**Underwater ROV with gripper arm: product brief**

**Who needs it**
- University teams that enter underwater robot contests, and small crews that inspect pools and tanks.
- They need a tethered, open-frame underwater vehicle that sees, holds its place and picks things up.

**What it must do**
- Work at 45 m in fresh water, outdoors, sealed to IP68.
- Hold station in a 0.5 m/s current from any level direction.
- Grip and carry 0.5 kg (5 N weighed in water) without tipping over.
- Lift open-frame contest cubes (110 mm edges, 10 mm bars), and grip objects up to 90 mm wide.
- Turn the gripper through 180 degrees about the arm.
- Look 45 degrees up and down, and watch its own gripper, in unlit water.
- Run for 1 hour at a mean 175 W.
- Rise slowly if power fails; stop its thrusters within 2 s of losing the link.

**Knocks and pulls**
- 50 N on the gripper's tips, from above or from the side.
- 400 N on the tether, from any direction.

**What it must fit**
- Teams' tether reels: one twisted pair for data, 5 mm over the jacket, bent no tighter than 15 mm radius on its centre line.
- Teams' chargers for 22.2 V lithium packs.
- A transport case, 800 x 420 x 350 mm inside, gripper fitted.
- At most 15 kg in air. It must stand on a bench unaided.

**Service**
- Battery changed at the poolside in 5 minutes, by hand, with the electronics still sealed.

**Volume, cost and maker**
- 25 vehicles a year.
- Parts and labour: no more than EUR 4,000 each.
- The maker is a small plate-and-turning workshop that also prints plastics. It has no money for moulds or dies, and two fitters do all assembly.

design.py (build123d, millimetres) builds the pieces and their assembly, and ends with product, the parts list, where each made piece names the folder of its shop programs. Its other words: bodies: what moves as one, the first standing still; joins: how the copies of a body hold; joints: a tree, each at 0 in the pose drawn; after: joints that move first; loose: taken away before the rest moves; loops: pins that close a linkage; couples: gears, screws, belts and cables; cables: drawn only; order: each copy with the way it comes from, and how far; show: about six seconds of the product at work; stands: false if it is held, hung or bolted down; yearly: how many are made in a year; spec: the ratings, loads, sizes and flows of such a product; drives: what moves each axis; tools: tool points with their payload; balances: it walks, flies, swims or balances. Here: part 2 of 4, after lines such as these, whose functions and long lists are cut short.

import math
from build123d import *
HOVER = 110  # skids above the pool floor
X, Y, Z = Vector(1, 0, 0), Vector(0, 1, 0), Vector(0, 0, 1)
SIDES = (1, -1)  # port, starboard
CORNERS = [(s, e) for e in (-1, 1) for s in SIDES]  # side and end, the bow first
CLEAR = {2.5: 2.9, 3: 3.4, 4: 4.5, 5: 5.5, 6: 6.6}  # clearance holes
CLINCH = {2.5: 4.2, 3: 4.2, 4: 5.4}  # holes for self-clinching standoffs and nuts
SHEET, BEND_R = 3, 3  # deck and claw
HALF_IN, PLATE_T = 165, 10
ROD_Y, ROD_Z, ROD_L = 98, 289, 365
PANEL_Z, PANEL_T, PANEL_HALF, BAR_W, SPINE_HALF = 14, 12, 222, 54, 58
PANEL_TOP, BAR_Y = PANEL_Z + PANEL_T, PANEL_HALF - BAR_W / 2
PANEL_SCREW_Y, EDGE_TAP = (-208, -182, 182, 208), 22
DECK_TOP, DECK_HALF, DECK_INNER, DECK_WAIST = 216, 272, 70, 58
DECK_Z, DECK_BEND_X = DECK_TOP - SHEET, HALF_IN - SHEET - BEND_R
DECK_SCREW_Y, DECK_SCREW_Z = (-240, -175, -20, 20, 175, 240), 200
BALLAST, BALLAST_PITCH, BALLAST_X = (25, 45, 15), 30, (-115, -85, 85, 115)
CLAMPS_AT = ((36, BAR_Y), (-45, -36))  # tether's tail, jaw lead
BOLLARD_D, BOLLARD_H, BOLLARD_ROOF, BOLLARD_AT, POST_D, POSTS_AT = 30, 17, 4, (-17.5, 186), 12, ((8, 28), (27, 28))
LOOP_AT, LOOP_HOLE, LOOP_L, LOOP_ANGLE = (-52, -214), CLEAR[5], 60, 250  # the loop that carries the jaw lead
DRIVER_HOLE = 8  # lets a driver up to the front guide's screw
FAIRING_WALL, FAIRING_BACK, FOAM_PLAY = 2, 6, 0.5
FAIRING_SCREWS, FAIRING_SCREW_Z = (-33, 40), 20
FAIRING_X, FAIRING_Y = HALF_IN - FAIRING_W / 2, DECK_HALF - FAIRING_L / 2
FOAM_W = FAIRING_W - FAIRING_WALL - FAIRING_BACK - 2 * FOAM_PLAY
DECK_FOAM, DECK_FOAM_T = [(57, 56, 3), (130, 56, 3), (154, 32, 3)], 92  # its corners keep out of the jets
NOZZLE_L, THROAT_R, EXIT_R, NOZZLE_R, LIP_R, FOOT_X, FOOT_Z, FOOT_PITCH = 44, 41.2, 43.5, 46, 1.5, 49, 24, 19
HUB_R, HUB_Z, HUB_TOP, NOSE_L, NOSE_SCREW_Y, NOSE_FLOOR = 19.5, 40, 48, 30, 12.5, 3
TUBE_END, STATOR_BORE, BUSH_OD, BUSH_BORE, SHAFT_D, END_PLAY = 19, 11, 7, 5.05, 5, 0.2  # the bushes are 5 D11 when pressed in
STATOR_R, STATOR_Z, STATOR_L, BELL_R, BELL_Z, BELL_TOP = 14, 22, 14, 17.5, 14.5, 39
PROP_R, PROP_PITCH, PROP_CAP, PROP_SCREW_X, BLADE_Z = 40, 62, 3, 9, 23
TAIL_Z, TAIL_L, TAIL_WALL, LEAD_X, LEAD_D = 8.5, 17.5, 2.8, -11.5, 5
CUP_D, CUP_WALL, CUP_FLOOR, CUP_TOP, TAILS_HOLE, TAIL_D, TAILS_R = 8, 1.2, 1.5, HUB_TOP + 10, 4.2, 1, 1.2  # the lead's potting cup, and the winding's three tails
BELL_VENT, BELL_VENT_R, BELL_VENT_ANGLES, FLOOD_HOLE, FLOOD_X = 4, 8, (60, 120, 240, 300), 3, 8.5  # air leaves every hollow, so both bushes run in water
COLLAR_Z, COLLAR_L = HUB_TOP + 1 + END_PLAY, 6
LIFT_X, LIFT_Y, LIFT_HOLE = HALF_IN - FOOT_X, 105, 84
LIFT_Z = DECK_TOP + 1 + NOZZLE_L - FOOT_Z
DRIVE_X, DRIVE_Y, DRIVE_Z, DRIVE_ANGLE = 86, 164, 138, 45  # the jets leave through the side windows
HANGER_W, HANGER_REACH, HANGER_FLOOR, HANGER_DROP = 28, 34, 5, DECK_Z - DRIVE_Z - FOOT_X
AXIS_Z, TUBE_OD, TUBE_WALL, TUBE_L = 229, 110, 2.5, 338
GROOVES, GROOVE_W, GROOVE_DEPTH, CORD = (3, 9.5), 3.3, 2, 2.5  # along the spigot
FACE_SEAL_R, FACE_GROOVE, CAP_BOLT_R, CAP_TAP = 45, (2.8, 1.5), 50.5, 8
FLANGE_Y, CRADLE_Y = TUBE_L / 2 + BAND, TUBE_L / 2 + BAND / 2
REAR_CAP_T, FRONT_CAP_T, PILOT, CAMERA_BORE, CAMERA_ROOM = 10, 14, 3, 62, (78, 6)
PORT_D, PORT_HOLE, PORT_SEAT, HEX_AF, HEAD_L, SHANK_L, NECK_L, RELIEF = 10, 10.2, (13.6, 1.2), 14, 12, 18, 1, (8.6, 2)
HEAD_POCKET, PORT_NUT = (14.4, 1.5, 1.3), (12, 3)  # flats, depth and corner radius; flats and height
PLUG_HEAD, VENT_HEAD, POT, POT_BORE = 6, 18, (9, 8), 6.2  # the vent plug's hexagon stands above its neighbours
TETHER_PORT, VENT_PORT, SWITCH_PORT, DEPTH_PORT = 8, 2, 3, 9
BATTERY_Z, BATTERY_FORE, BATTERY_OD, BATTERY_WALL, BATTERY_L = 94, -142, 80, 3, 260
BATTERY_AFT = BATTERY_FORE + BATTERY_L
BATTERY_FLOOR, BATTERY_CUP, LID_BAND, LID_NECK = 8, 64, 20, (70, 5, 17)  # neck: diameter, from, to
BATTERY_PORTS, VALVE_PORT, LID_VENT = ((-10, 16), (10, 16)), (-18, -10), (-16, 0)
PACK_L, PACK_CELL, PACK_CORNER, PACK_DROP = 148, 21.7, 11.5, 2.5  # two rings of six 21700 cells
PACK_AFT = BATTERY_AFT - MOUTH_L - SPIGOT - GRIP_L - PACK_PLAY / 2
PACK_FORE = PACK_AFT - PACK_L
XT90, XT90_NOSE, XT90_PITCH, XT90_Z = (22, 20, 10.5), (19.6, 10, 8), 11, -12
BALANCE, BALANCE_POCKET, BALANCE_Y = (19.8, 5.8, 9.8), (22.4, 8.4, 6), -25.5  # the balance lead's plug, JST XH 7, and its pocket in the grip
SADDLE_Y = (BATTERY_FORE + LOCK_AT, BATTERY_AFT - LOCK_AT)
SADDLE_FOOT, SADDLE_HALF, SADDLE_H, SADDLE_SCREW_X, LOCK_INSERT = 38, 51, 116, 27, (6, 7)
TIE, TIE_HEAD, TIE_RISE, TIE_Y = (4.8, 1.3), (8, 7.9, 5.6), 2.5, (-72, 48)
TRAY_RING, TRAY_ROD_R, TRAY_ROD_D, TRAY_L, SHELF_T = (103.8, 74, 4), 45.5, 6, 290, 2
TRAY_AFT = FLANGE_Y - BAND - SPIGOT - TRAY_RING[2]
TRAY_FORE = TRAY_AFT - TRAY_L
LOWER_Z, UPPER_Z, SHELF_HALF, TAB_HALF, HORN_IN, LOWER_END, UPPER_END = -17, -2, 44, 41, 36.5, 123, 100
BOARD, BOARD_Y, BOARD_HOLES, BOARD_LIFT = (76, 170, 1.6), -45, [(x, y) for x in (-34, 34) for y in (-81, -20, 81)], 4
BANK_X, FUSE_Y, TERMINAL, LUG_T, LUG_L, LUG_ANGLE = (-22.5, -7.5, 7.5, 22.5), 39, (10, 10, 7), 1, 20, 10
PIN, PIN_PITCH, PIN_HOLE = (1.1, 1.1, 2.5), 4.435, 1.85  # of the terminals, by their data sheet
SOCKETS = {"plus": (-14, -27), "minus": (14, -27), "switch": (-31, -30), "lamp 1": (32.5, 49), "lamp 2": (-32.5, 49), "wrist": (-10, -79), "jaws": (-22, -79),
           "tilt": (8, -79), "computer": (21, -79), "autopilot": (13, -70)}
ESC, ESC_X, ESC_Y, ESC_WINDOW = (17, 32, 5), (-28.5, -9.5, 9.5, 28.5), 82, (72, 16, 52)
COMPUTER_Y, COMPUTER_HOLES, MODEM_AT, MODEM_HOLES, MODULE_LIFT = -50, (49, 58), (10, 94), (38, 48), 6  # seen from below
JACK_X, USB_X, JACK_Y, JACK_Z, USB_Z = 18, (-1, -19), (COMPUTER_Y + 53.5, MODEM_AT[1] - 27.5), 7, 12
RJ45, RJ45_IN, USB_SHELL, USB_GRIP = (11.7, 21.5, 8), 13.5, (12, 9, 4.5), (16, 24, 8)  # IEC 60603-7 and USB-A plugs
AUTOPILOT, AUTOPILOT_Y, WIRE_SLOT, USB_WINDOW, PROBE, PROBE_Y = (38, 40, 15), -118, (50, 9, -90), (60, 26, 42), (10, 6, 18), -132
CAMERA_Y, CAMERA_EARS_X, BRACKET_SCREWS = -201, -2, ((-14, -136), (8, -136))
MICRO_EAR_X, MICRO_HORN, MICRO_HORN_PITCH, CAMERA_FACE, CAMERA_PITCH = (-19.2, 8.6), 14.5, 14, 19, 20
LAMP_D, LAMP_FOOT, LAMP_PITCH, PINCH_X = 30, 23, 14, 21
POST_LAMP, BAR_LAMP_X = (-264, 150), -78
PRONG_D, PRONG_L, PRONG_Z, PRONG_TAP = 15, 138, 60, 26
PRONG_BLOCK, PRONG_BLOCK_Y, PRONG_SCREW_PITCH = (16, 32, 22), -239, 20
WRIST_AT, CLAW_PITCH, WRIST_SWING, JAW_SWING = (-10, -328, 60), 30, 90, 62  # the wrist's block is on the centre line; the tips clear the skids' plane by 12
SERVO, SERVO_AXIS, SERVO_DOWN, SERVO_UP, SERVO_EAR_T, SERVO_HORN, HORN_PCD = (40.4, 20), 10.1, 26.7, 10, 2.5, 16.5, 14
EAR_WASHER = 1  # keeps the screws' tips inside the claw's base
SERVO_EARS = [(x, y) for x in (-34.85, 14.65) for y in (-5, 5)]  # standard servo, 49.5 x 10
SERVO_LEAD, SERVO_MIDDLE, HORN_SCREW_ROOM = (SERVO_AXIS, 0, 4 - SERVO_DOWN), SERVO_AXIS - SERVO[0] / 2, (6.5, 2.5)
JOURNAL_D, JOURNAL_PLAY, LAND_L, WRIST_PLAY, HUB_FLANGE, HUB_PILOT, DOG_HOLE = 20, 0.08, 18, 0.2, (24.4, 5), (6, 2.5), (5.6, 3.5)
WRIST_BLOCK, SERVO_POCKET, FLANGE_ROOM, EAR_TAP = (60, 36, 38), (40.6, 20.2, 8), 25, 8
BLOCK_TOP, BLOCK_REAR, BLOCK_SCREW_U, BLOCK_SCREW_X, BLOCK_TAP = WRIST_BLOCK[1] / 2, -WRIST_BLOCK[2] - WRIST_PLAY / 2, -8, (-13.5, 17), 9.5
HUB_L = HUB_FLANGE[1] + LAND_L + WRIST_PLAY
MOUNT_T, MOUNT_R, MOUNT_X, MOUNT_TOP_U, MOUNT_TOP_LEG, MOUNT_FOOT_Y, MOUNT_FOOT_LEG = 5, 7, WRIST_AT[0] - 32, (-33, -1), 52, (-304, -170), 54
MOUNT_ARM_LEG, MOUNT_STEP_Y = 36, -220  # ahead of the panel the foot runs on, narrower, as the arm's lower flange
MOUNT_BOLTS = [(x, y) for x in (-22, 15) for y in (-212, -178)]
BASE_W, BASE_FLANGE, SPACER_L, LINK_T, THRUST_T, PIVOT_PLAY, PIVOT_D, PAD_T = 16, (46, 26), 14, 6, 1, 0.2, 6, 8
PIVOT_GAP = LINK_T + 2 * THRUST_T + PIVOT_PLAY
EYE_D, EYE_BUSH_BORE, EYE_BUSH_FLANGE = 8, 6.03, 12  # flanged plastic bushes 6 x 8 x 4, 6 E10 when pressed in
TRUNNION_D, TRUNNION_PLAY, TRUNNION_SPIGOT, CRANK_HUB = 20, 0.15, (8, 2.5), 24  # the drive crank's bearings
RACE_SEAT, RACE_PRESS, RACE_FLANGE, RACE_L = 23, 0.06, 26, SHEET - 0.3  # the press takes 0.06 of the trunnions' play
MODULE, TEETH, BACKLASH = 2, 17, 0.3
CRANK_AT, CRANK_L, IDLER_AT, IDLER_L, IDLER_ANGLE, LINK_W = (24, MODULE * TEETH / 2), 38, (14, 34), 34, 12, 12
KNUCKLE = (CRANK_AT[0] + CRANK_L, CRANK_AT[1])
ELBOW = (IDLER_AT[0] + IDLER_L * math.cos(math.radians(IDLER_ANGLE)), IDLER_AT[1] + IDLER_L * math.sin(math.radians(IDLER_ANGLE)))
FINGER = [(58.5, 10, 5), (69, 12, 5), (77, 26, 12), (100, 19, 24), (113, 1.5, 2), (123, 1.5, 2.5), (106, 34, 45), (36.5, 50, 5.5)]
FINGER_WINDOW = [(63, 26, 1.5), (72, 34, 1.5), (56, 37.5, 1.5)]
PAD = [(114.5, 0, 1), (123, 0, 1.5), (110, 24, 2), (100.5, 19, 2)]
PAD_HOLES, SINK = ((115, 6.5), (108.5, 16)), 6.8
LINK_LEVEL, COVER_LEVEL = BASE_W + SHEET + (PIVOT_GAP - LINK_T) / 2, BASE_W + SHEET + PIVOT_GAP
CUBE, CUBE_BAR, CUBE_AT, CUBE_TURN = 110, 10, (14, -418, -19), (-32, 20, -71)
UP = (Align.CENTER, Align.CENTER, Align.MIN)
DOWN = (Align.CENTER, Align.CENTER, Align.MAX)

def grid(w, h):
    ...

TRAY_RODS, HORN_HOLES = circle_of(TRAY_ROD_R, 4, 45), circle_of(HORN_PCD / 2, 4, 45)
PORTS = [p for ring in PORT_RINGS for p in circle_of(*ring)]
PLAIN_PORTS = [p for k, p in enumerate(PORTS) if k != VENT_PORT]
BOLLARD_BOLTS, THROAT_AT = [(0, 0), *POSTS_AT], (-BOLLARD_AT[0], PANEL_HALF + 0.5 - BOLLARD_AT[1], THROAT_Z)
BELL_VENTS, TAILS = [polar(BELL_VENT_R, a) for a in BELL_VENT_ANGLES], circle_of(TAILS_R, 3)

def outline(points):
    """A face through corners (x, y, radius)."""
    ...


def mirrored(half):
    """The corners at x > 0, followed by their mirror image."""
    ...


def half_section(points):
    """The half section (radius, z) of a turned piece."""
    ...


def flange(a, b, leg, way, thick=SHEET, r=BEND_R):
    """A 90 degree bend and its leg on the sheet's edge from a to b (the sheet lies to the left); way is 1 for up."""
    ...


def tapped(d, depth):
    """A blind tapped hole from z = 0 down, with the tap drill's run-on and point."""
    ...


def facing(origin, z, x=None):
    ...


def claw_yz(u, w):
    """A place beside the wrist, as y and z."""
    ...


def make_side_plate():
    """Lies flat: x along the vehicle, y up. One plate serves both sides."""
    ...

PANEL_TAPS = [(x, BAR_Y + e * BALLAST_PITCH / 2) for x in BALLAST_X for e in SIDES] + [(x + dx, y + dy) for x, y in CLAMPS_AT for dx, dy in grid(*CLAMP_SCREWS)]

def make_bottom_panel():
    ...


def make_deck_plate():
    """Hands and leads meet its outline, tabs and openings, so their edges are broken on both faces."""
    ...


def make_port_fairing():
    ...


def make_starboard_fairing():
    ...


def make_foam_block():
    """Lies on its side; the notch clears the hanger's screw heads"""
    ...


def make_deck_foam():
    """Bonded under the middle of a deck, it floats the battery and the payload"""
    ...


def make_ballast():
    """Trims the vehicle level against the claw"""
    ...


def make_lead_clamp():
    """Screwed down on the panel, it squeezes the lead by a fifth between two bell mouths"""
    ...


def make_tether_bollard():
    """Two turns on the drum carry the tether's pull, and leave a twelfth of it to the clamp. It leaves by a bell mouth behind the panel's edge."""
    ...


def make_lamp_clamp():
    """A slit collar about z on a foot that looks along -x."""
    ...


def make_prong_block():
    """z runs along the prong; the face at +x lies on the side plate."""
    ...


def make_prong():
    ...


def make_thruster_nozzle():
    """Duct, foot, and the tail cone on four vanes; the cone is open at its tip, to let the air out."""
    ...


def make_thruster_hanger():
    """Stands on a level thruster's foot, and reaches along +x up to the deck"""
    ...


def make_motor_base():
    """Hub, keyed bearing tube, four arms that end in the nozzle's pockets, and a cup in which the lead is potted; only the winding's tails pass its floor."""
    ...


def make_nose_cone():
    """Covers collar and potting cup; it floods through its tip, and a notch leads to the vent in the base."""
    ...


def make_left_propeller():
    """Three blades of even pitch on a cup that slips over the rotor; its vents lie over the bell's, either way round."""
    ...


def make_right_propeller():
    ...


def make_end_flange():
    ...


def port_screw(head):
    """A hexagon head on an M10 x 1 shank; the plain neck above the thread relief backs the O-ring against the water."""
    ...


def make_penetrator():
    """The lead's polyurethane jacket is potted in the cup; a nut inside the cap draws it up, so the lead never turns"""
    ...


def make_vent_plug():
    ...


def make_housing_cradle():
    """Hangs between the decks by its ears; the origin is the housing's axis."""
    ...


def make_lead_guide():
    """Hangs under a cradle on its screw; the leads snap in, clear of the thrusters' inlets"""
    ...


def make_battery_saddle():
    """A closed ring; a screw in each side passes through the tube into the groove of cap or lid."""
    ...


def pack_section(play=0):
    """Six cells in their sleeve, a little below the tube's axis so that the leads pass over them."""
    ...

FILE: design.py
# ---- Tray and camera

def make_tray_ring():
    with BuildPart() as ring:
        with BuildSketch():
            Circle(TRAY_RING[0] / 2)
            Circle(TRAY_RING[1] / 2, mode=Mode.SUBTRACT)
            with Locations(*[(0, z + SHELF_T / 2) for z in (LOWER_Z, UPPER_Z)]):
                Rectangle(2 * TAB_HALF + 0.4, SHELF_T + 0.25, mode=Mode.SUBTRACT)
            with Locations(*TRAY_RODS):
                Circle(CLEAR[3] / 2, mode=Mode.SUBTRACT)
        extrude(amount=TRAY_RING[2])
    return ring.part


def make_tray_rod():
    with BuildPart() as rod:
        Cylinder(TRAY_ROD_D / 2, TRAY_L, align=UP)
        with Locations(facing((0, 0, 0), -Z), (0, 0, TRAY_L)):
            add(tapped(3, CAP_TAP), mode=Mode.SUBTRACT)
    return rod.part


def shelf_outline(end):
    """Tabs at both ends sit in the rings; the rear is cut back to let the leads pass."""
    fore, aft, tab = TRAY_FORE + 0.15, TRAY_AFT - 0.15, TRAY_RING[2] - 0.5
    return outline(mirrored([(TAB_HALF, fore - tab, 1), (TAB_HALF, fore, 0), (SHELF_HALF, fore, 1), (SHELF_HALF, aft, 1), (TAB_HALF, aft, 0), (TAB_HALF, aft + tab, 1),
                             (HORN_IN, aft + tab, 1), (HORN_IN, end, 8)]))


BOARD_POSTS = [(x, BOARD_Y + y) for x, y in BOARD_HOLES]
MODULE_POSTS = [(-middle[0] - x, middle[1] + y) for middle, holes in (((0, COMPUTER_Y), COMPUTER_HOLES), (MODEM_AT, MODEM_HOLES)) for x, y in grid(*holes)]


def make_lower_shelf():
    with BuildPart() as shelf:
        with BuildSketch():
            add(shelf_outline(LOWER_END))
            with Locations((0, WIRE_SLOT[2])):
                SlotOverall(*WIRE_SLOT[:2], mode=Mode.SUBTRACT)
            with Locations((0, USB_WINDOW[2])):
                RectangleRounded(*USB_WINDOW[:2], 4, mode=Mode.SUBTRACT)
            with Locations(*MODULE_POSTS):
                Circle(CLINCH[2.5] / 2, mode=Mode.SUBTRACT)
        extrude(amount=SHELF_T)
    return shelf.part


def make_upper_shelf():
    with BuildPart() as shelf:
        with BuildSketch():
            add(shelf_outline(UPPER_END))
            with Locations((0, ESC_WINDOW[2])):
                RectangleRounded(*ESC_WINDOW[:2], 4, mode=Mode.SUBTRACT)
            with Locations(*BOARD_POSTS):
                Circle(CLINCH[3] / 2, mode=Mode.SUBTRACT)
            with Locations(*BRACKET_SCREWS):
                Circle(CLEAR[3] / 2, mode=Mode.SUBTRACT)
        extrude(amount=SHELF_T)
    return shelf.part


def make_power_board():
    with BuildPart() as board:
        with BuildSketch():
            Rectangle(*BOARD[:2])
            with Locations(*BOARD_HOLES):
                Circle(3.2 / 2, mode=Mode.SUBTRACT)
            with Locations(*[(x, FUSE_Y) for x in BANK_X]):
                Circle(2.4 / 2, mode=Mode.SUBTRACT)
            with Locations(SOCKETS["plus"], SOCKETS["minus"]):
                with GridLocations(PIN_PITCH, PIN_PITCH, 3, 3):
                    Circle(PIN_HOLE / 2, mode=Mode.SUBTRACT)
        extrude(amount=BOARD[2])
    return board.part


def make_camera_bracket():
    """A beam from under the upper shelf to the tilt servo in the dome."""
    root, thick, ring = BRACKET_SCREWS[0][1], 4, TRAY_FORE - TRAY_RING[2] - 2
    with BuildPart() as bracket:
        with BuildSketch(Plane.YZ.offset(CAMERA_EARS_X)):
            add(outline([(CAMERA_Y, -12, 0), (root + 14, -12, 3), (root + 14, UPPER_Z, 0), (ring, UPPER_Z, 3), (CAMERA_Y + 32, 12, 10), (CAMERA_Y, 12, 0)]))
            with Locations((CAMERA_Y, 0)):
                Circle(12)
            with Locations((CAMERA_Y - sum(MICRO_EAR_X) / 2, 0)):
                Rectangle(23.3, 12.7, mode=Mode.SUBTRACT)
        extrude(amount=-thick)
        with Locations(*[facing((CAMERA_EARS_X, CAMERA_Y - x, 0), X) for x in MICRO_EAR_X]):
            Cylinder(2.2, 7.5, align=DOWN)
            Hole(1.7 / 2, 7.5)
        with BuildSketch(Plane.XY.offset(UPPER_Z)):
            with Locations((-3, root + 5)):
                RectangleRounded(32, 20, 3)
            with Locations(*BRACKET_SCREWS):
                Circle(CLEAR[3] / 2, mode=Mode.SUBTRACT)
        extrude(amount=-thick)
    return bracket.part


CAMERA_SCREWS = [(e * CAMERA_PITCH / 2, e * CAMERA_PITCH / 2 - CAMERA_EARS_X) for e in SIDES]


def make_camera_cradle():
    """An angle from the servo's horn round to the camera; z is the tilt axis, +x forward."""
    with BuildPart() as cradle:
        with BuildSketch(Plane.XY.offset(MICRO_HORN)):
            add(outline([(-6, -10, 4), (CAMERA_FACE - 1.5, -12.5, 0), (CAMERA_FACE - 1.5, 12.5, 0), (-6, 10, 4)]))
            Circle(2.6, mode=Mode.SUBTRACT)
            with GridLocations(0, MICRO_HORN_PITCH, 1, 2):
                Circle(2.4 / 2, mode=Mode.SUBTRACT)
        extrude(amount=3)
        with Locations((CAMERA_FACE - 1.5, 0, MICRO_HORN)):
            Box(3.5, 25, 25, align=(Align.MAX, Align.CENTER, Align.MAX))
        with Locations(*[facing((CAMERA_FACE, y, z - CAMERA_EARS_X), X) for y, z in grid(CAMERA_PITCH, CAMERA_PITCH)]):
            Cylinder(2.3, 1.5, align=DOWN)
        with Locations(*[facing((CAMERA_FACE, y, z), X) for y, z in CAMERA_SCREWS]):
            Hole(1.7 / 2, 5)
    return cradle.part


# ---- Claw

MOUNT_TOP = [claw_yz(u, BLOCK_TOP - MOUNT_R) for u in MOUNT_TOP_U]
MOUNT_FOOT = [(y, PANEL_TOP + MOUNT_T + MOUNT_R) for y in MOUNT_FOOT_Y]
MOUNT_HOLES = ([facing((y, PANEL_TOP, x - MOUNT_X), -Y) for x, y in MOUNT_BOLTS]
               + [facing((*claw_yz(BLOCK_SCREW_U, BLOCK_TOP + MOUNT_T), WRIST_AT[0] + x - MOUNT_X), polar(1, 90 + CLAW_PITCH)) for x in BLOCK_SCREW_X])
MOUNT_WAY = facing((-CRADLE_Y, PANEL_TOP, -MOUNT_X), -Y)


def mount_bent():
    """An upright web (x along the vehicle, y up) with a foot and a sloping top plate, both bent to port. The foot runs forward to under the top plate,
    so that the arm is an angle, stiff both ways; the wrist's lead passes over the web."""
    (fore, foot), (aft, _) = MOUNT_FOOT
    wide, narrow = (MOUNT_T + MOUNT_R + leg for leg in (MOUNT_FOOT_LEG, MOUNT_ARM_LEG))
    with BuildPart() as mount:
        add(flange(*MOUNT_FOOT, MOUNT_FOOT_LEG, 1, MOUNT_T, MOUNT_R))
        with BuildSketch(Plane.XZ):
            add(outline([(fore, 0, 0), (aft, 0, 0), (aft, wide, 0), (MOUNT_STEP_Y, wide, 4), (MOUNT_STEP_Y, narrow, 12), (fore, narrow, 12)]))
        extrude(amount=-foot, mode=Mode.INTERSECT)
        with BuildSketch():
            add(outline([(fore, foot, 0), (aft, foot, 0), (aft, 68, 12), (*claw_yz(MOUNT_TOP_U[0], 0), 6), (*MOUNT_TOP[0], 0), (*MOUNT_TOP[1], 0),
                         (*claw_yz(MOUNT_TOP_U[1], -10), 4), (fore, 45, 10)]))
        extrude(amount=MOUNT_T)
        add(flange(*MOUNT_TOP, MOUNT_TOP_LEG, 1, MOUNT_T, MOUNT_R))
    return mount.part


def make_claw_mount():
    with BuildPart() as mount:
        add(mount_bent())
        with Locations(*MOUNT_HOLES):
            Hole(CLEAR[4] / 2, MOUNT_T)
        with Locations(MOUNT_WAY):
            Hole(DRIVER_HOLE / 2, MOUNT_T)
    return mount.part


BLOCK_HOLES = [(-x, -BLOCK_TOP, BLOCK_SCREW_U - BLOCK_REAR) for x in BLOCK_SCREW_X]


def make_wrist_block():
    """The wrist's plain bearing, about z: the pocket centres the servo, whose ears lie on z = 0; the mount goes on the face toward -y"""
    with BuildPart() as block:
        with Locations((SERVO_MIDDLE, 0)):
            Box(*WRIST_BLOCK, align=UP)
        with BuildSketch():
            with Locations((SERVO_MIDDLE, 0)):
                RectangleRounded(*SERVO_POCKET[:2], 2)
        extrude(amount=SERVO_POCKET[2], mode=Mode.SUBTRACT)
        with Locations(facing((0, 0, 0), -Z)):
            CounterBoreHole(JOURNAL_D / 2, FLANGE_ROOM / 2, WRIST_BLOCK[2] - LAND_L)
        with Locations(*[facing(p, -Z) for p in SERVO_EARS]):
            add(tapped(3, EAR_TAP), mode=Mode.SUBTRACT)
        with Locations(*[facing(p, -Y) for p in BLOCK_HOLES]):
            add(tapped(4, BLOCK_TAP), mode=Mode.SUBTRACT)
    return block.part


def make_wrist_hub():
    """Its flange takes a pull, the claw's base a push, its journal the bending; four screw heads on the horn drive it, and pass torque alone"""
    r, flange, pilot, top = (JOURNAL_D - JOURNAL_PLAY) / 2, HUB_FLANGE[0] / 2, HUB_PILOT[0] / 2, HUB_L + HUB_PILOT[1]
    with BuildPart() as hub:
        revolve(half_section([(0, 0), (flange - 0.4, 0), (flange, 0.4), (flange, HUB_FLANGE[1]), (r, HUB_FLANGE[1]), (r, HUB_L - 0.4), (r - 0.4, HUB_L),
                              (pilot, HUB_L), (pilot, top - 0.4), (pilot - 0.4, top), (0, top)]), Axis.Z)
        Cylinder(HORN_SCREW_ROOM[0] / 2, HORN_SCREW_ROOM[1], align=UP, mode=Mode.SUBTRACT)
        with Locations(*HORN_HOLES):
            Cylinder(DOG_HOLE[0] / 2, DOG_HOLE[1], align=UP, mode=Mode.SUBTRACT)
            with Locations((0, 0, DOG_HOLE[1])):
                Cone(DOG_HOLE[0] / 2, 0, 0.3 * DOG_HOLE[0], align=UP, mode=Mode.SUBTRACT)
        with Locations(*[(x, y, HUB_L) for x, y in HORN_HOLES]):
            add(tapped(3, EAR_TAP), mode=Mode.SUBTRACT)
    return hub.part


JAW_EARS = [(CRANK_AT[0] + y, -CRANK_AT[1] - x) for x, y in SERVO_EARS]
BASE_BEND = [(SHEET + BEND_R, s * BASE_FLANGE[0] / 2) for s in SIDES]


DRIVE_AT, FIXED_PIVOTS = (CRANK_AT[0], -CRANK_AT[1]), [CRANK_AT, IDLER_AT, (IDLER_AT[0], -IDLER_AT[1])]


def make_claw_base():
    """x is u and y is v; the flange at the rear goes on the wrist's hub."""
    rear, neck = BASE_BEND[0]
    half = [(rear, neck, 0), (rear + 1.5, neck, 1.4), (rear + 1.5, neck + 3, 1.4), (rear - 1, neck + 3, 1), (rear - 1, 41, 5), (33, 38, 6), (40, 24, 8)]
    with BuildPart() as base:
        with BuildSketch():
            add(outline(half + [(u, -v, r) for u, v, r in reversed(half)]))
            with Locations(DRIVE_AT):
                Circle(RACE_SEAT / 2, mode=Mode.SUBTRACT)
            with Locations((CRANK_AT[0] + 1, 3)):
                SlotOverall(22, 11, mode=Mode.SUBTRACT)
            with Locations(*FIXED_PIVOTS, *JAW_EARS):
                Circle(3 / 2, mode=Mode.SUBTRACT)
        extrude(amount=SHEET)
        add(flange(*BASE_BEND, BASE_FLANGE[1], -1))
        with Locations(facing((0, 0, -BASE_W), -X, Y)):
            Hole(HUB_PILOT[0] / 2 + 0.05, SHEET)
            with Locations(*HORN_HOLES):
                Hole(CLEAR[3] / 2, SHEET)
    return base.part


def make_claw_cover():
    """Ties the tops of the three fixed pivots together, and carries the drive crank's upper bearing."""
    (u, v), front = IDLER_AT, CRANK_AT[0] + RACE_SEAT / 2 + 3.5
    with BuildPart() as cover:
        with BuildSketch():
            add(outline([(u - 7, -v - 6, 5), (u + 6, -v - 6, 5), (front, -26, 12), (front, -8, 12), (CRANK_AT[0] + 7, CRANK_AT[1] + 4, 8), (u + 4, v + 6, 5), (u - 7, v + 6, 5)]))
            with Locations((u, 10)):
                SlotOverall(26, 7, rotation=90, mode=Mode.SUBTRACT)
            with Locations(DRIVE_AT):
                Circle(RACE_SEAT / 2, mode=Mode.SUBTRACT)
            with Locations(*FIXED_PIVOTS):
                Circle(3.1 / 2, mode=Mode.SUBTRACT)
        extrude(amount=SHEET)
    return cover.part


def crank_outline(first, count):
    """An arm along x, and a sector of involute teeth from the angle first on; the roots are round, for a 2.5 cutter."""
    pitch, pressure, hub, step = MODULE * TEETH / 2, math.radians(20), CRANK_HUB / 2, 360 / TEETH
    base, tip, root = pitch * math.cos(pressure), pitch + MODULE, pitch - 1.2 * MODULE
    involute = lambda a: math.tan(a) - a
    half = lambda r: math.degrees((math.pi * MODULE - BACKLASH) / 4 / pitch + involute(pressure) - involute(math.acos(min(base / r, 1))))
    angles = [first + k * step for k in range(count)]
    with BuildSketch() as face:
        with BuildLine():
            Polyline(polar(base, angles[-1] + half(base)), (0, 0), polar(base, first - half(base)))
            for a in angles:
                for s in SIDES:
                    ThreePointArc(*[polar(r, a - s * half(r)) for r in (base, (base + tip) / 2, tip)])
                Line(polar(tip, a - half(tip)), polar(tip, a + half(tip)))
            for a in angles[:-1]:
                ThreePointArc(polar(base, a + half(base)), polar(root, a + step / 2), polar(base, a + step - half(base)))
        make_face()
        Circle(hub)
        SlotCenterPoint((CRANK_L / 2, 0), (CRANK_L, 0), LINK_W)
        fillet([v for v in face.vertices() if abs(Vector(v).length - hub) < 0.01], 2)
    return face.sketch


def make_drive_crank():
    with BuildPart() as crank:
        with BuildSketch():
            add(crank_outline(90 - 360 / TEETH, 6))
            Circle(TRUNNION_SPIGOT[0] / 2, mode=Mode.SUBTRACT)
            with Locations(*HORN_HOLES):
                Circle(3.1 / 2, mode=Mode.SUBTRACT)
            with Locations((CRANK_L, 0)):
                Circle(EYE_D / 2, mode=Mode.SUBTRACT)
        extrude(amount=LINK_T)
    return crank.part


TRUNNION_L = THRUST_T + PIVOT_PLAY / 2 + SHEET


def make_crank_trunnion():
    """One on each face of the drive crank; they run in the bushes of base and cover, so that the servo's spline passes torque alone"""
    r, spigot, deep = (TRUNNION_D - TRUNNION_PLAY) / 2, (TRUNNION_SPIGOT[0] - 0.03) / 2, TRUNNION_SPIGOT[1]
    with BuildPart() as trunnion:
        revolve(half_section([(0, -deep), (spigot - 0.3, -deep), (spigot, 0.3 - deep), (spigot, 0), (r, 0), (r, TRUNNION_L - 0.3), (r - 0.3, TRUNNION_L), (0, TRUNNION_L)]), Axis.Z)
        with Locations((0, 0, TRUNNION_L)):
            Cylinder(HORN_SCREW_ROOM[0] / 2, HORN_SCREW_ROOM[1], align=DOWN, mode=Mode.SUBTRACT)
        with Locations(*HORN_HOLES):
            Hole(3.1 / 2)
    return trunnion.part


def make_trunnion_bush():
    """Pressed into base and cover; its flange is toward the crank, which shuts it in"""
    return flanged_bush(TRUNNION_D, RACE_SEAT + RACE_PRESS, RACE_L, RACE_FLANGE)


def make_follower_crank():
    with BuildPart() as crank:
        with BuildSketch():
            add(crank_outline(-90 - 4.5 * 360 / TEETH, 7))
            with Locations((0, 0), (CRANK_L, 0)):
                Circle(EYE_D / 2, mode=Mode.SUBTRACT)
        extrude(amount=LINK_T)
    return crank.part


def make_idler_link():
    with BuildPart() as link:
        with BuildSketch():
            SlotCenterPoint((IDLER_L / 2, 0), (IDLER_L, 0), LINK_W)
            with Locations((0, 0), (IDLER_L, 0)):
                Circle(EYE_D / 2, mode=Mode.SUBTRACT)
        extrude(amount=LINK_T)
    return link.part


FINGER_HOLES = [KNUCKLE, ELBOW, *PAD_HOLES]


def finger_blank(hole):
    """The port finger's plate; turned over it is the starboard one's."""
    with BuildPart() as finger:
        with BuildSketch():
            add(outline(FINGER))
            add(outline(FINGER_WINDOW), mode=Mode.SUBTRACT)
            with Locations(*FINGER_HOLES):
                Circle(hole / 2, mode=Mode.SUBTRACT)
        extrude(amount=SHEET)
    return finger.part


def make_finger_plate():
    """Its screws are sunk, so that nothing catches what the finger lets go."""
    with BuildPart() as finger:
        add(finger_blank(3.1))
        with Locations(*[(u, v, SHEET) for u, v in FINGER_HOLES]):
            CounterSinkHole(3.1 / 2, SINK / 2, counter_sink_angle=90)
    return finger.part


def make_finger_back_plate():
    return finger_blank(3)


def make_finger_pad():
    """Rubber, on two bushes between the finger's plates; its inner edge is smooth, and lies behind theirs"""
    with BuildPart() as pad:
        with BuildSketch():
            add(outline(PAD))
            with Locations(*PAD_HOLES):
                Circle(PIVOT_D / 2, mode=Mode.SUBTRACT)
        extrude(amount=PAD_T)
    return pad.part


def make_pivot_bush():
    """Clamped between two plates by its screw; the links' plastic bushes turn on it."""
    with BuildPart() as bush:
        Cylinder((PIVOT_D - 0.04) / 2, PIVOT_GAP, align=UP)
        chamfer(bush.edges().filter_by(GeomType.CIRCLE), 0.3)
        Hole(3.1 / 2)
    return bush.part


# ---- Bought units, to their catalogue sizes

def make_stator():
    with BuildPart() as stator:
        with BuildSketch(Plane.XY.offset(STATOR_Z)):
            Circle(STATOR_R)
            with PolarLocations(STATOR_R, 9):
                Rectangle(5, 1.6, mode=Mode.SUBTRACT)
            Circle(STATOR_BORE / 2, mode=Mode.SUBTRACT)
            with Locations((STATOR_BORE / 2, 0)):
                Rectangle(2, 2.3, mode=Mode.SUBTRACT)
        extrude(amount=STATOR_L)
        with Locations((0, 0, STATOR_Z + STATOR_L / 2)):
            with PolarLocations(10.2, 9, start_angle=20):
                Box(4.8, 5, STATOR_L + 5)  # coils
    return stator.part


def make_rotor():
    floor, top = TUBE_END - 1 - END_PLAY, COLLAR_Z + COLLAR_L + 0.8
    with BuildPart() as rotor:
        revolve(half_section([(0, BELL_Z), (BELL_R, BELL_Z), (BELL_R, BELL_TOP), (BELL_R - 1.2, BELL_TOP), (BELL_R - 1.2, floor), (SHAFT_D / 2 - 0.025, floor),
                         (SHAFT_D / 2 - 0.025, top - 0.5), (2, top), (0, top)]), Axis.Z)
        with BuildSketch(Plane.XY.offset(STATOR_Z)):  # twelve magnets
            Circle(BELL_R - 0.6)
            Circle(STATOR_R + 0.5, mode=Mode.SUBTRACT)
            with PolarLocations(STATOR_R + 1, 12):
                Rectangle(4, 1.5, mode=Mode.SUBTRACT)
        extrude(amount=STATOR_L)
        with Locations(*[(s * PROP_SCREW_X, 0, floor) for s in SIDES]):
            Hole(3 / 2, floor - BELL_Z)
        with Locations(*[(x, y, floor) for x, y in BELL_VENTS]):
            Hole(BELL_VENT / 2, floor - BELL_Z)
        with Locations((2, 0, COLLAR_Z + 1)):  # flat for the set screw
            Box(2, SHAFT_D, COLLAR_L - 2, align=(Align.MIN, Align.CENTER, Align.MIN), mode=Mode.SUBTRACT)
    return rotor.part


def flanged_bush(bore, od, deep, flange_d):
    """The flange's underside is z = 0."""
    with BuildPart() as bush:
        revolve(half_section([(bore / 2, -deep), (od / 2 - 0.3, -deep), (od / 2, 0.5 - deep), (od / 2, 0), (flange_d / 2, 0), (flange_d / 2, THRUST_T), (bore / 2 + 0.3, THRUST_T),
                              (bore / 2, THRUST_T - 0.3)]), Axis.Z)
    return bush.part


def make_motor_bush():
    return flanged_bush(BUSH_BORE, BUSH_OD, 4, 11)


def make_eye_bush():
    return flanged_bush(EYE_BUSH_BORE, EYE_D, LINK_T / 2, EYE_BUSH_FLANGE)


def make_collar():
    with BuildPart() as collar:
        Cylinder(5, COLLAR_L, align=UP)
        Hole(SHAFT_D / 2)
        with Locations(facing((5, 0, COLLAR_L / 2), X)):
            Cylinder(3 / 2, 5, align=DOWN, mode=Mode.SUBTRACT)
    return collar.part


def servo_body(size, axis, down, up, ears, ear_t, holes, hole_d, collar, spline):
    """The ears' underside is z = 0, the output's axis is z."""
    middle = axis - size[0] / 2
    with BuildPart() as case:
        with BuildSketch(Plane.XY.offset(-down)):
            with Locations((middle, 0)):
                RectangleRounded(*size, size[1] / 10)
        extrude(amount=down + up)
        with BuildSketch():
            with Locations((middle, 0)):
                RectangleRounded(ears, size[1], 1.5)
            with Locations(*holes):
                Circle(hole_d / 2, mode=Mode.SUBTRACT)
        extrude(amount=ear_t)
        with Locations((0, 0, up)):
            Cylinder(collar[0] / 2, collar[1], align=UP)
            Cylinder(spline / 2 + 0.03, 12, mode=Mode.SUBTRACT)
    return case.part


def make_servo_case():
    return servo_body(SERVO, SERVO_AXIS, SERVO_DOWN, SERVO_UP, 54.5, SERVO_EAR_T, SERVO_EARS, 4.4, (13, 1.6), 5.9)


def make_servo_output():
    """25-tooth spline with its disc horn and centre screw."""
    with BuildPart() as horn:
        revolve(half_section([(0, 4), (2.95, 4), (2.95, 11.8), (4.5, 11.8), (4.5, SERVO_HORN - 3), (10, SERVO_HORN - 3), (10, SERVO_HORN), (3, SERVO_HORN), (3, SERVO_HORN + 1.6), (0, SERVO_HORN + 2)]), Axis.Z)
        with Locations(*HORN_HOLES):
            Hole(3 / 2)
    return horn.part


def make_tilt_servo_case():
    return servo_body((22.8, 12.2), 6.1, 15.9, 6.8, 32.3, 2.5, [(x, 0) for x in MICRO_EAR_X], 2.3, (11.6, 4), 4.8)


def make_tilt_servo_output():
    with BuildPart() as horn:
        revolve(half_section([(0, 0.8), (2.4, 0.8), (2.4, 11), (3.4, 11), (3.4, MICRO_HORN), (2.4, MICRO_HORN), (2.4, MICRO_HORN + 1.2), (0, MICRO_HORN + 1.2)]), Axis.Z)
        with BuildSketch(Plane.XY.offset(MICRO_HORN)):
            SlotCenterToCenter(MICRO_HORN_PITCH, 5.5, rotation=90)
            with GridLocations(0, MICRO_HORN_PITCH, 1, 2):
                Circle(1.7 / 2, mode=Mode.SUBTRACT)
        extrude(amount=-3.4)
    return horn.part


def make_camera():
    with BuildPart() as camera:
        Box(25, 25, 1.6, align=UP)
        with GridLocations(CAMERA_PITCH, CAMERA_PITCH, 2, 2):
            Hole(2.4 / 2)
        Box(14, 14, 6, align=UP)
        revolve(half_section([(0, 6), (6, 6), (6, 13.5), (4.5, 13.5), (4, 12.5), (0, 13.2)]), Axis.Z)
    return camera.part


def module(size, holes, blocks, mouths):
    """A bought circuit board with its tall parts, each x, y, width, length and height, and its sockets' mouths, each a place and a size."""
    with BuildPart() as board:
        with BuildSketch():
            with Locations(size[2]):
                RectangleRounded(*size[:2], 3)
            with GridLocations(*holes, 2, 2):
                Circle(2.7 / 2, mode=Mode.SUBTRACT)
        extrude(amount=1.6)
        for x, y, *box in blocks:
            with Locations((x, y, 1.6)):
                Box(*box, align=UP)
        for (x, y, z), (width, deep, height) in mouths:
            with Locations((x, y, 1.6 + z)):
                Box(width, 2 * deep, height, mode=Mode.SUBTRACT)
    return board.part


JACK = (RJ45[0], RJ45_IN, RJ45[2])


def make_computer():
    face = JACK_Y[0] - COMPUTER_Y
    return module((56, 85, (0, 10)), COMPUTER_HOLES, [(JACK_X, face - 10.5, 16, 21, 13.5), *[(x, face - 8.5, 14, 17, 15.5) for x in USB_X], (0, -3, 15, 15, 7), (-24.5, 0, 5, 50, 8.5)],
                  [((JACK_X, face, JACK_Z), JACK), *[((x, face, z), USB_SHELL) for x in USB_X for z in (USB_Z - 8.5, USB_Z)]])


def make_modem():
    x, face = JACK_X - MODEM_AT[0], JACK_Y[1] - MODEM_AT[1]
    return module((46, 56, (0, 0)), MODEM_HOLES, [(x, face + 10.5, 16, 21, 13.5), (0, 23, 20, 9, 10), (0, 6, 30, 18, 6)], [((x, face, JACK_Z), JACK)])


def make_network_plug():
    """Its socket's face is y = 0."""
    with BuildPart() as plug:
        with Locations((0, RJ45[1] / 2 - RJ45_IN)):
            Box(*RJ45)
    return plug.part


def make_usb_plug():
    with BuildPart() as plug:
        Box(*USB_GRIP, align=(Align.CENTER, Align.MIN, Align.CENTER))
        fillet(plug.edges().filter_by(Axis.Y), 2)
        Box(*USB_SHELL, align=(Align.CENTER, Align.MAX, Align.CENTER))
    return plug.part


def block(*size):
    with BuildPart() as box:
        Box(*size, align=UP)
        fillet(box.edges().filter_by(Axis.Y), min(size) / 8)
    return box.part


def make_battery():
    """The pack under z = 0, with its XT90 socket on that face."""
    with BuildPart() as pack:
        extrude(pack_section(), amount=-PACK_L)
        with BuildSketch(Plane.XZ.offset(-XT90_Z)):
            Rectangle(XT90[0], XT90[1] / 2, align=(Align.CENTER, Align.MIN))
        extrude(amount=XT90[2] / 2, both=True)
        with Locations((0, XT90_Z, XT90[1] / 2)):
            Box(XT90_NOSE[0], XT90_NOSE[2], XT90_NOSE[1], align=UP)
    return pack.part

def make_battery_plug():
    with BuildPart() as plug:
        Box(XT90[0], XT90[2], XT90[1], align=UP)
        chamfer(plug.edges().filter_by(Axis.Z).group_by(Axis.X)[0], 1.5)
        Box(XT90_NOSE[0], XT90_NOSE[2], XT90_NOSE[1], align=UP, mode=Mode.SUBTRACT)
    return plug.part


def make_balance_plug():
    with BuildPart() as plug:
        Box(*BALANCE, align=UP)
    return plug.part


def make_battery_terminal():
    with BuildPart() as terminal:
        Box(*TERMINAL, align=UP)
        with Locations((0, 0, TERMINAL[2])):
            Hole(5 / 2, TERMINAL[2] - 0.5)
        with GridLocations(PIN_PITCH, PIN_PITCH, 3, 3):
            Box(*PIN, align=DOWN)
    return terminal.part


def make_cable_lug():
    """A tube lug for M5, its barrel along +y."""
    r = LEAD_D / 2 + LUG_T
    with BuildPart() as lug:
        with BuildSketch():
            Circle(5)
            Rectangle(2 * r - 1, LUG_L / 2 + 2, align=(Align.CENTER, Align.MIN))
            Circle(5.3 / 2, mode=Mode.SUBTRACT)
        extrude(amount=LUG_T)
        with Locations(facing((0, LUG_L, r), Y)):
            Cylinder(r, LUG_L / 2, align=DOWN)
            Hole(LEAD_D / 2, LUG_L / 2 - 2)
    return lug.part


def make_cable_tie():
    """Closed about y round the battery tube and the leads on top of it, its tail cut flush."""
    r, (width, thick) = BATTERY_OD / 2 + TIE_RISE, TIE
    with BuildPart() as tie:
        with Locations((-r - thick / 2, 0, -r - TIE_HEAD[2] / 2)):
            Box(*TIE_HEAD)
            fillet(tie.edges().filter_by(Axis.Z), TIE_HEAD[0] / 5)
            Box(2 * thick, width + 0.6, TIE_HEAD[2], mode=Mode.SUBTRACT)
            Box(thick, width, TIE_HEAD[2])
        with BuildSketch(Plane.XZ):
            for size, mode in ((r + thick, Mode.ADD), (r, Mode.SUBTRACT)):
                Circle(size, mode=mode)
                Rectangle(size, size, align=Align.MAX, mode=mode)
        extrude(amount=width / 2, both=True)
    return tie.part


def make_lead_loop():
    """A cable tie through the panel, left long toward +x: the jaw lead hangs and slides in it."""
    (width, thick), half, root = TIE, PANEL_T / 2, 1.3
    with BuildPart() as tie:
        with BuildSketch(Plane.XZ):
            for out, mode in ((thick, Mode.ADD), (0, Mode.SUBTRACT)):
                add(outline([(root - out, -half - out, out), (LOOP_L + out, -half - out, half + out), (LOOP_L + out, half + out, half + out), (root - out, half + out, 0)]), mode=mode)
        extrude(amount=width / 2, both=True)
        with Locations((root - thick / 2, 0, half)):
            Box(*TIE_HEAD, align=UP)
    return tie.part


def make_lamp():
    """Shines along +z."""
    r = LAMP_D / 2
    with BuildPart() as lamp:
        revolve(half_section([(0, -18), (r - 2, -18), (r, -16), (r, 26), (r + 3, 29), (r + 3, 45), (r + 2, 46), (r - 1, 46), (r - 1, 44), (0, 44)]), Axis.Z)
    return lamp.part


def port_unit(head, knob):
    """A sealed sensor, switch or valve on an M10 x 1 shank."""
    with BuildPart() as unit:
        add(port_screw(head))
        with Locations((0, 0, head)):
            Cylinder(knob[0] / 2, knob[1], align=UP)
    return unit.part


def make_potting():
    step = HEAD_L - POT[1]
    with BuildPart() as potting:
        revolve(half_section([(LEAD_D / 2, -SHANK_L), (POT_BORE / 2, -SHANK_L), (POT_BORE / 2, step), (POT[0] / 2, step), (POT[0] / 2, HEAD_L), (LEAD_D / 2, HEAD_L)]), Axis.Z)
    return potting.part


def make_motor_potting():
    """Fills the cup: it holds 10 of the jacket, and buries the jacket's cut end and the three joints."""
    floor = HUB_Z + CUP_FLOOR
    with BuildPart() as potting:
        revolve(half_section([(0, HUB_Z), (TAILS_HOLE / 2, HUB_Z), (TAILS_HOLE / 2, floor), (CUP_D / 2, floor), (CUP_D / 2, CUP_TOP), (LEAD_D / 2, CUP_TOP), (LEAD_D / 2, HUB_TOP), (0, HUB_TOP)]), Axis.Z)
        with Locations(*[(x, y, HUB_TOP) for x, y in TAILS]):
            Hole(TAIL_D / 2)
    return potting.part


def make_cube():
    with BuildPart() as cube:
        Box(CUBE, CUBE, CUBE)
        for turn in ((0, 0, 0), (90, 0, 0), (0, 90, 0)):
            Box(CUBE - 2 * CUBE_BAR, CUBE - 2 * CUBE_BAR, CUBE, rotation=turn, mode=Mode.SUBTRACT)
    return cube.part


# ---- Standard parts

CAP_HEAD = {2.5: (4.5, 2), 3: (5.5, 2.5), 4: (7, 3), 5: (8.5, 4), 6: (10, 5)}  # ISO 4762: head, key
BUTTON_HEAD = {3: (5.7, 2), 4: (7.6, 2.5), 5: (9.5, 3)}  # ISO 7380
NUT = {3: (5.5, 2.4, 4), 4: (7, 3.2, 5), 5: (8, 4.7, 6.2)}  # flats, hexagon's height, height with the nylon ring


def screw(d, length, head, key=0):
    top = head[-1][1] if head else 0
    with BuildPart() as part:
        revolve(half_section([(0, -length), (0.38 * d, -length), (d / 2, 0.12 * d - length), (d / 2, 0), *head, (0, top)]), Axis.Z)
        if key:
            with BuildSketch(Plane.XY.offset(top)):
                RegularPolygon(key / 2, 6, major_radius=False)
            extrude(amount=-0.55 * key, mode=Mode.SUBTRACT)
    return part.part


def cap_screw(d, length):
    r = CAP_HEAD[d][0] / 2
    return screw(d, length, [(r, 0), (r, 0.9 * d), (0.9 * r, d)], CAP_HEAD[d][1])


def button_screw(d, length):
    r = BUTTON_HEAD[d][0] / 2
    return screw(d, length, [(r, 0), (r, 0.08 * d), (0.9 * r, 0.22 * d), (0.68 * r, 0.42 * d), (0.44 * r, 0.55 * d)], BUTTON_HEAD[d][1])


def sunk_screw(d, length):
    """ISO 10642; z = 0 is the top of its head."""
    r = 1.12 * d
    with BuildPart() as part:
        revolve(half_section([(0, -length), (0.38 * d, -length), (d / 2, 0.12 * d - length), (d / 2, d / 2 - r), (r, 0), (0, 0)]), Axis.Z)
        with BuildSketch():
            RegularPolygon(BUTTON_HEAD[d][1] / 2, 6, major_radius=False)
        extrude(amount=-0.44 * d, mode=Mode.SUBTRACT)
    return part.part


def make_thumb_screw():
    """DIN 464 M5 x 16; its knurl is left off"""
    return screw(5, 16, [(5, 0), (5, 7.5), (9.5, 7.5), (10, 8), (10, 11), (9.5, 11.5)])


def make_port_nut():
    with BuildPart() as part:
        with BuildSketch():
            RegularPolygon(PORT_NUT[0] / 2, 6, major_radius=False)
            Circle(PORT_D / 2, mode=Mode.SUBTRACT)
        extrude(amount=PORT_NUT[1])
    return part.part


def tapping_screw(length):
    with BuildPart() as part:
        revolve(half_section([(0, -length), (0.2, -length), (1.1, 1.76 - length), (1.1, 0), (2.1, 0), (2.1, 1.05), (1.4, 1.8), (0, 1.8)]), Axis.Z)
        with Locations((0, 0, 1.8)):
            Box(2.2, 0.5, 1.8, mode=Mode.SUBTRACT)
            Box(0.5, 2.2, 1.8, mode=Mode.SUBTRACT)
    return part.part


def nut(d, locking=True):
    flats, high, whole = NUT[d]
    with BuildPart() as part:
        with BuildSketch():
            RegularPolygon(flats / 2, 6, major_radius=False)
        extrude(amount=high)
        if locking:
            revolve(half_section([(0, high), (0.47 * flats, high), (0.4 * flats, whole), (0, whole)]), Axis.Z)
        Hole(d / 2)
    return part.part


def make_clinch_nut():
    with BuildPart() as part:
        Cylinder(7.9 / 2, 2, align=UP)
        Cylinder(CLINCH[4] / 2, 0.9, align=DOWN)
        Hole(4 / 2)
    return part.part


def sleeve(od, bore, length, align=UP):
    with BuildPart() as part:
        Cylinder(od / 2, length, align=align)
        Hole(bore / 2)
    return part.part


def o_ring(bore, cord):
    with BuildPart() as part:
        Torus((bore + cord) / 2, cord / 2)
    return part.part


# ---- Places

def at(origin, z=Z, x=None):
    return Pos(0, 0, HOVER) * facing(origin, z, x)


def each(places, spots):
    return [place * spot for place in places for spot in spots]


def spot(place, *point):
    return [round(v, 3) for v in (place * Pos(*point)).position]


def way(place, *direction):
    return [round(v, 5) for v in (place * Pos(*direction)).position - place.position]


def thruster(centre, nose, foot):
    return at(Vector(centre) - nose * FOOT_Z, nose, foot)


SLANT = Vector(polar(1, DRIVE_ANGLE))
DRIVES = [thruster((s * DRIVE_X, e * DRIVE_Y, DRIVE_Z), Vector(-s * SLANT.X, e * SLANT.Y), Z) for s, e in CORNERS]
HANGERS = [at((s * DRIVE_X, e * DRIVE_Y, DRIVE_Z + FOOT_X), Z, (s * SLANT.X, e * SLANT.Y)) for s, e in CORNERS]
HANGER_PAD = lambda out: each(HANGERS, [Pos(HANGER_REACH + x, y, HANGER_DROP + out) for x, y in grid(FOOT_PITCH, FOOT_PITCH)])
LIFTS = [thruster((s * LIFT_X, e * LIFT_Y, LIFT_Z), -Z, s * X) for s, e in CORNERS]
THRUSTERS, HANDS = DRIVES + LIFTS, [s * e for s, e in CORNERS] + [-s * e for s, e in CORNERS]
FOOT = lambda out: [facing((FOOT_X + out, y, FOOT_Z + z), X) for y, z in grid(FOOT_PITCH, FOOT_PITCH)]
OUTSIDE = lambda s, y, z: at((s * (HALF_IN + PLATE_T), y, z), s * X)
FLOATS = [at((s * FAIRING_X, e * FAIRING_Y, DECK_TOP), Z, -e * X) for s, e in CORNERS]
FLOAT_SCREWS = lambda out: [at((s * (HALF_IN + out), e * (FAIRING_Y - y), DECK_TOP + FAIRING_SCREW_Z), s * X) for s, e in CORNERS for y in FAIRING_SCREWS]
END = lambda e, y, z=AXIS_Z: at((0, y, z), -e * Y, e * X)  # looks into the tube from its end e
FLANGES = [END(e, e * FLANGE_Y) for e in (-1, 1)]
FRONT_CAP, REAR_CAP = END(-1, -FLANGE_Y - FRONT_CAP_T), END(1, FLANGE_Y + REAR_CAP_T)
DOME = at((0, -FLANGE_Y - FRONT_CAP_T, AXIS_Z), -Y, X)
BATTERY_CAP, BATTERY_LID = END(-1, BATTERY_FORE - BATTERY_FLOOR, BATTERY_Z), END(1, BATTERY_AFT + LID_BAND, BATTERY_Z)
PACK_ENDS = [END(-e, y, BATTERY_Z) for e, y in ((-1, PACK_FORE), (1, PACK_AFT))]  # each looks out of the pack
LOCKS = [at((s * SADDLE_HALF, y, BATTERY_Z), s * X) for y in SADDLE_Y for s in SIDES]
SUNK_IN = lambda cap, p: cap * facing((*p, HEAD_POCKET[1]), -Z, X)
LEAD_PORTS = [k for k in range(len(PORTS)) if k not in (VENT_PORT, SWITCH_PORT, DEPTH_PORT)]
PENETRATORS = [SUNK_IN(REAR_CAP, PORTS[k]) for k in LEAD_PORTS] + [SUNK_IN(BATTERY_CAP, p) for p in BATTERY_PORTS]
SWITCH, DEPTH_SENSOR, VALVE = SUNK_IN(REAR_CAP, PORTS[SWITCH_PORT]), SUNK_IN(REAR_CAP, PORTS[DEPTH_PORT]), SUNK_IN(BATTERY_CAP, VALVE_PORT)
VENTS = [REAR_CAP * facing(PORTS[VENT_PORT], -Z), BATTERY_LID * facing(LID_VENT, -Z)]
PORT_NUTS = [REAR_CAP * Pos(*p, REAR_CAP_T + PILOT) for p in PLAIN_PORTS] + [BATTERY_CAP * Pos(*p, BATTERY_FLOOR) for p in (*BATTERY_PORTS, VALVE_PORT)]
BOLLARD = at((*BOLLARD_AT, PANEL_TOP))
TRAY = at((0, 0, AXIS_Z))
UPPER_TOP, BELOW = UPPER_Z + SHELF_T, TRAY * facing((0, 0, LOWER_Z), -Z, -X)  # BELOW looks down from the lower shelf
BOARD_TOP, MODULE_TOP = UPPER_TOP + BOARD_LIFT + BOARD[2], MODULE_LIFT + 1.6
TERMINALS = [TRAY * Pos(SOCKETS[pole][0], BOARD_Y + SOCKETS[pole][1], BOARD_TOP) for pole in ("minus", "plus")]
LUGS = [p * Pos(0, 0, TERMINAL[2]) * Rot(0, 0, s * LUG_ANGLE) for p, s in zip(TERMINALS, SIDES)]
NETWORK_PLUGS = [BELOW * Pos(JACK_X, y, MODULE_TOP + JACK_Z) * Rot(0, 0, turn) for y, turn in zip(JACK_Y, (0, 180))]
USB_PLUGS = [BELOW * Pos(x, JACK_Y[0], MODULE_TOP + USB_Z) for x in USB_X]
TILT = TRAY * facing((CAMERA_EARS_X, CAMERA_Y, 0), X, -Y)
LAMPS = [at((HALF_IN - LAMP_FOOT, *POST_LAMP), -Z, -X), at((BAR_LAMP_X, -BAR_Y, PANEL_TOP + LAMP_FOOT), -Y, Z)]
PRONGS = [at((s * (HALF_IN - PRONG_BLOCK[0] / 2), PRONG_BLOCK_Y - PRONG_BLOCK[2] / 2, PRONG_Z), -Y, s * X) for s in SIDES]
CLAW = at(WRIST_AT, Z, -Y) * Rot(0, CLAW_PITCH, 0)
WRIST_SERVO = CLAW * facing((BLOCK_REAR - SERVO_EAR_T, 0, 0), X, -Y)
JAW_SERVO = CLAW * facing((*DRIVE_AT, LINK_LEVEL - TRUNNION_L - SERVO_HORN), Z, -Y)
ON_CLAW = lambda point, s, w: CLAW * Pos(point[0], s * point[1], w)
LAYER = lambda s, w, thick: CLAW * Pos(0, 0, w + thick / 2) * Rot(90 - 90 * s, 0, 0) * Pos(0, 0, -thick / 2)  # turned over to starboard
PIVOTS = [(CRANK_AT, 1)] + [(IDLER_AT, s) for s in SIDES] + [(p, s) for s in SIDES for p in (KNUCKLE, ELBOW)]
BUSHES = PIVOTS + [(p, s) for s in SIDES for p in PAD_HOLES]
FINGER_FRONTS = [LAYER(s, w, SHEET) for s, w in zip(SIDES, (COVER_LEVEL, BASE_W))]
SPLICE_ENDS, SPLICE_D = (Vector(-55, -295, 23), Vector(-64, -273, 23)), 7

if __name__ == "__main__":
    side_plate, deck_plate, foam_block, ballast = make_side_plate(), make_deck_plate(), make_foam_block(), make_ballast()
    port_fairing, starboard_fairing, lamp_clamp, lamp = make_port_fairing(), make_starboard_fairing(), make_lamp_clamp(), make_lamp()
    prong, prong_block, nozzle, motor_base, nose_cone = make_prong(), make_prong_block(), make_thruster_nozzle(), make_motor_base(), make_nose_cone()
    left_propeller, right_propeller, stator, rotor = make_left_propeller(), make_right_propeller(), make_stator(), make_rotor()
    motor_bush, collar, end_flange, cradle = make_motor_bush(), make_collar(), make_end_flange(), make_housing_cradle()
    saddle, hanger, deck_foam, guide, trunnion = make_battery_saddle(), make_thruster_hanger(), make_deck_foam(), make_lead_guide(), make_crank_trunnion()
    motor_potting, eye_bush, trunnion_bush = make_motor_potting(), make_eye_bush(), make_trunnion_bush()
    penetrator, potting, vent_plug, tray_ring, tray_rod, esc = make_penetrator(), make_potting(), make_vent_plug(), make_tray_ring(), make_tray_rod(), block(*ESC)
    port_nut, terminal, lug, network_plug, usb_plug = make_port_nut(), make_battery_terminal(), make_cable_lug(), make_network_plug(), make_usb_plug()
    servo_case, servo_output, idler_link = make_servo_case(), make_servo_output(), make_idler_link()
    finger_plate, finger_back_plate, finger_pad, pivot_bush = make_finger_plate(), make_finger_back_plate(), make_finger_pad(), make_pivot_bush()
    m3x6, m3x8, m3x10, m3x12, m3x14, m3x16, m3x18, m3x20 = (button_screw(3, length) for length in range(6, 21, 2))
    m4x14, m4x16, m4x20, m4x25, m4x35 = (button_screw(4, length) for length in (14, 16, 20, 25, 35))
    m5x6, m5x16, m5x30, m5x45, thumb_screw, sunk_m3 = *(button_screw(5, length) for length in (6, 16, 30, 45)), make_thumb_screw(), sunk_screw(3, 14)
    cap_m25, cap_m3, dog, cap_m5, cap_m6 = cap_screw(2.5, 6), cap_screw(3, 16), cap_screw(3, 4), cap_screw(5, 30), cap_screw(6, 45)
    tapping, short_tapping, set_screw, stud, rod = tapping_screw(9.5), tapping_screw(6.5), screw(3, 3, [], 1.5), screw(3, 16, []), screw(5, ROD_L, [])
    m3_nut, m4_nut, m5_nut, m5_lock_nut, clinch_nut = nut(3), nut(4), nut(5, False), nut(5), make_clinch_nut()
    m3_washer, m4_washer, m5_washer, lead_clamp, cable_tie = sleeve(9, 3.2, EAR_WASHER), sleeve(9, 4.3, 0.8), sleeve(10, 5.3, 1), make_lead_clamp(), make_cable_tie()
    m3_insert, m4_insert, m5_insert = sleeve(4, 3, 5, DOWN), sleeve(5, 4, 6, DOWN), sleeve(LOCK_INSERT[0], 5, LOCK_INSERT[1], DOWN)
    servo_spacer, board_standoff, module_standoff = sleeve(6, 3.2, SPACER_L), sleeve(CLINCH[3], 3, SHELF_T + BOARD_LIFT), sleeve(CLINCH[2.5], 2.5, SHELF_T + MODULE_LIFT)
    tube_seal, battery_seal, cap_seal, port_seal = o_ring(102, CORD), o_ring(71, CORD), o_ring(88, 2), o_ring(10, 1.5)
    grooves, face_seat = lambda start: [Pos(0, 0, start + z + GROOVE_W / 2) for z in GROOVES], Pos(0, 0, FACE_GROOVE[1] / 2)
    ear_screws = [p * facing(ear, -Z) for p in (WRIST_SERVO, JAW_SERVO) for ear in SERVO_EARS]
    splice = SPLICE_ENDS[1] - SPLICE_ENDS[0]
    assembly = Compound(children=[
        at((0, 0, PANEL_Z)) * make_bottom_panel(),  # Bottom panel-1
        *[at((x, 0, 0), X, Y) * side_plate for x in (HALF_IN, -HALF_IN - PLATE_T)],  # Side plate
        *[OUTSIDE(s, y, PANEL_Z + PANEL_T / 2) * m5x30 for s in SIDES for y in PANEL_SCREW_Y],  # Panel screw
        *[at((0, 0, DECK_Z), Z, s * X) * deck_plate for s in SIDES],  # Deck plate
        *[OUTSIDE(s, y, DECK_SCREW_Z) * m4x20 for s in SIDES for y in DECK_SCREW_Y],  # Deck screw
        *[at((s * (HALF_IN - SHEET), y, DECK_SCREW_Z), -s * X) * m4_nut for s in SIDES for y in DECK_SCREW_Y],  # Deck nut
        *[at((ROD_L / 2, e * ROD_Y, ROD_Z), X) * rod for e in (-1, 1)],  # Cross rod
        *[at((s * x, e * ROD_Y, ROD_Z), s * out * X) * m5_washer for x, out in ((HALF_IN, -1), (HALF_IN + PLATE_T, 1)) for s, e in CORNERS],  # Rod washer
        *[at((s * (HALF_IN - 1), e * ROD_Y, ROD_Z), -s * X) * m5_nut for s, e in CORNERS],  # Rod nut
        *[OUTSIDE(s, e * ROD_Y, ROD_Z) * Pos(0, 0, 1) * m5_lock_nut for s, e in CORNERS],  # Rod lock nut
        *[FLOATS[k] * port_fairing for k in (0, 3)],  # Port fairing
        *[FLOATS[k] * starboard_fairing for k in (1, 2)],  # Starboard fairing
        *[p * facing((s * e * (FAIRING_BACK - FAIRING_WALL) / 2 - FOAM_W / 2, 0, 0), X, Y) * foam_block for p, (s, e) in zip(FLOATS, CORNERS)],  # Foam block
        *[p * m4_insert for p in FLOAT_SCREWS(0)],  # Fairing insert
        *[p * m4x16 for p in FLOAT_SCREWS(PLATE_T)],  # Fairing screw
        *[at((0, 0, DECK_Z - DECK_FOAM_T), Z, s * X) * deck_foam for s in SIDES],  # Deck foam
        *[at((x, BAR_Y, PANEL_TOP)) * ballast for x in BALLAST_X],  # Ballast
        *[at((x, y, PANEL_TOP)) * lead_clamp for x, y in CLAMPS_AT],  # Lead clamp
        *[at((x, y, PANEL_TOP + BALLAST[2])) * m4x25 for x, y in PANEL_TAPS],  # Bar screw
        BOLLARD * make_tether_bollard(),  # Tether bollard-1
        *[BOLLARD * Pos(*p, BOLLARD_H + BOLLARD_ROOF) * m5x45 for p in BOLLARD_BOLTS],  # Bollard screw
        *[BOLLARD * facing((*p, -PANEL_T), -Z) * m5_washer for p in BOLLARD_BOLTS],  # Bollard washer
        *[BOLLARD * facing((*p, -PANEL_T - 1), -Z) * m5_lock_nut for p in BOLLARD_BOLTS],  # Bollard nut
        *[p * lamp_clamp for p in LAMPS],  # Lamp clamp
        *[p * lamp for p in LAMPS],  # Lamp
        *[p * m3_insert for p in each(LAMPS, [*[facing((-LAMP_FOOT, 0, e * LAMP_PITCH / 2), -X) for e in SIDES], facing((PINCH_X, -6, 0), -Y)])],  # Clamp insert
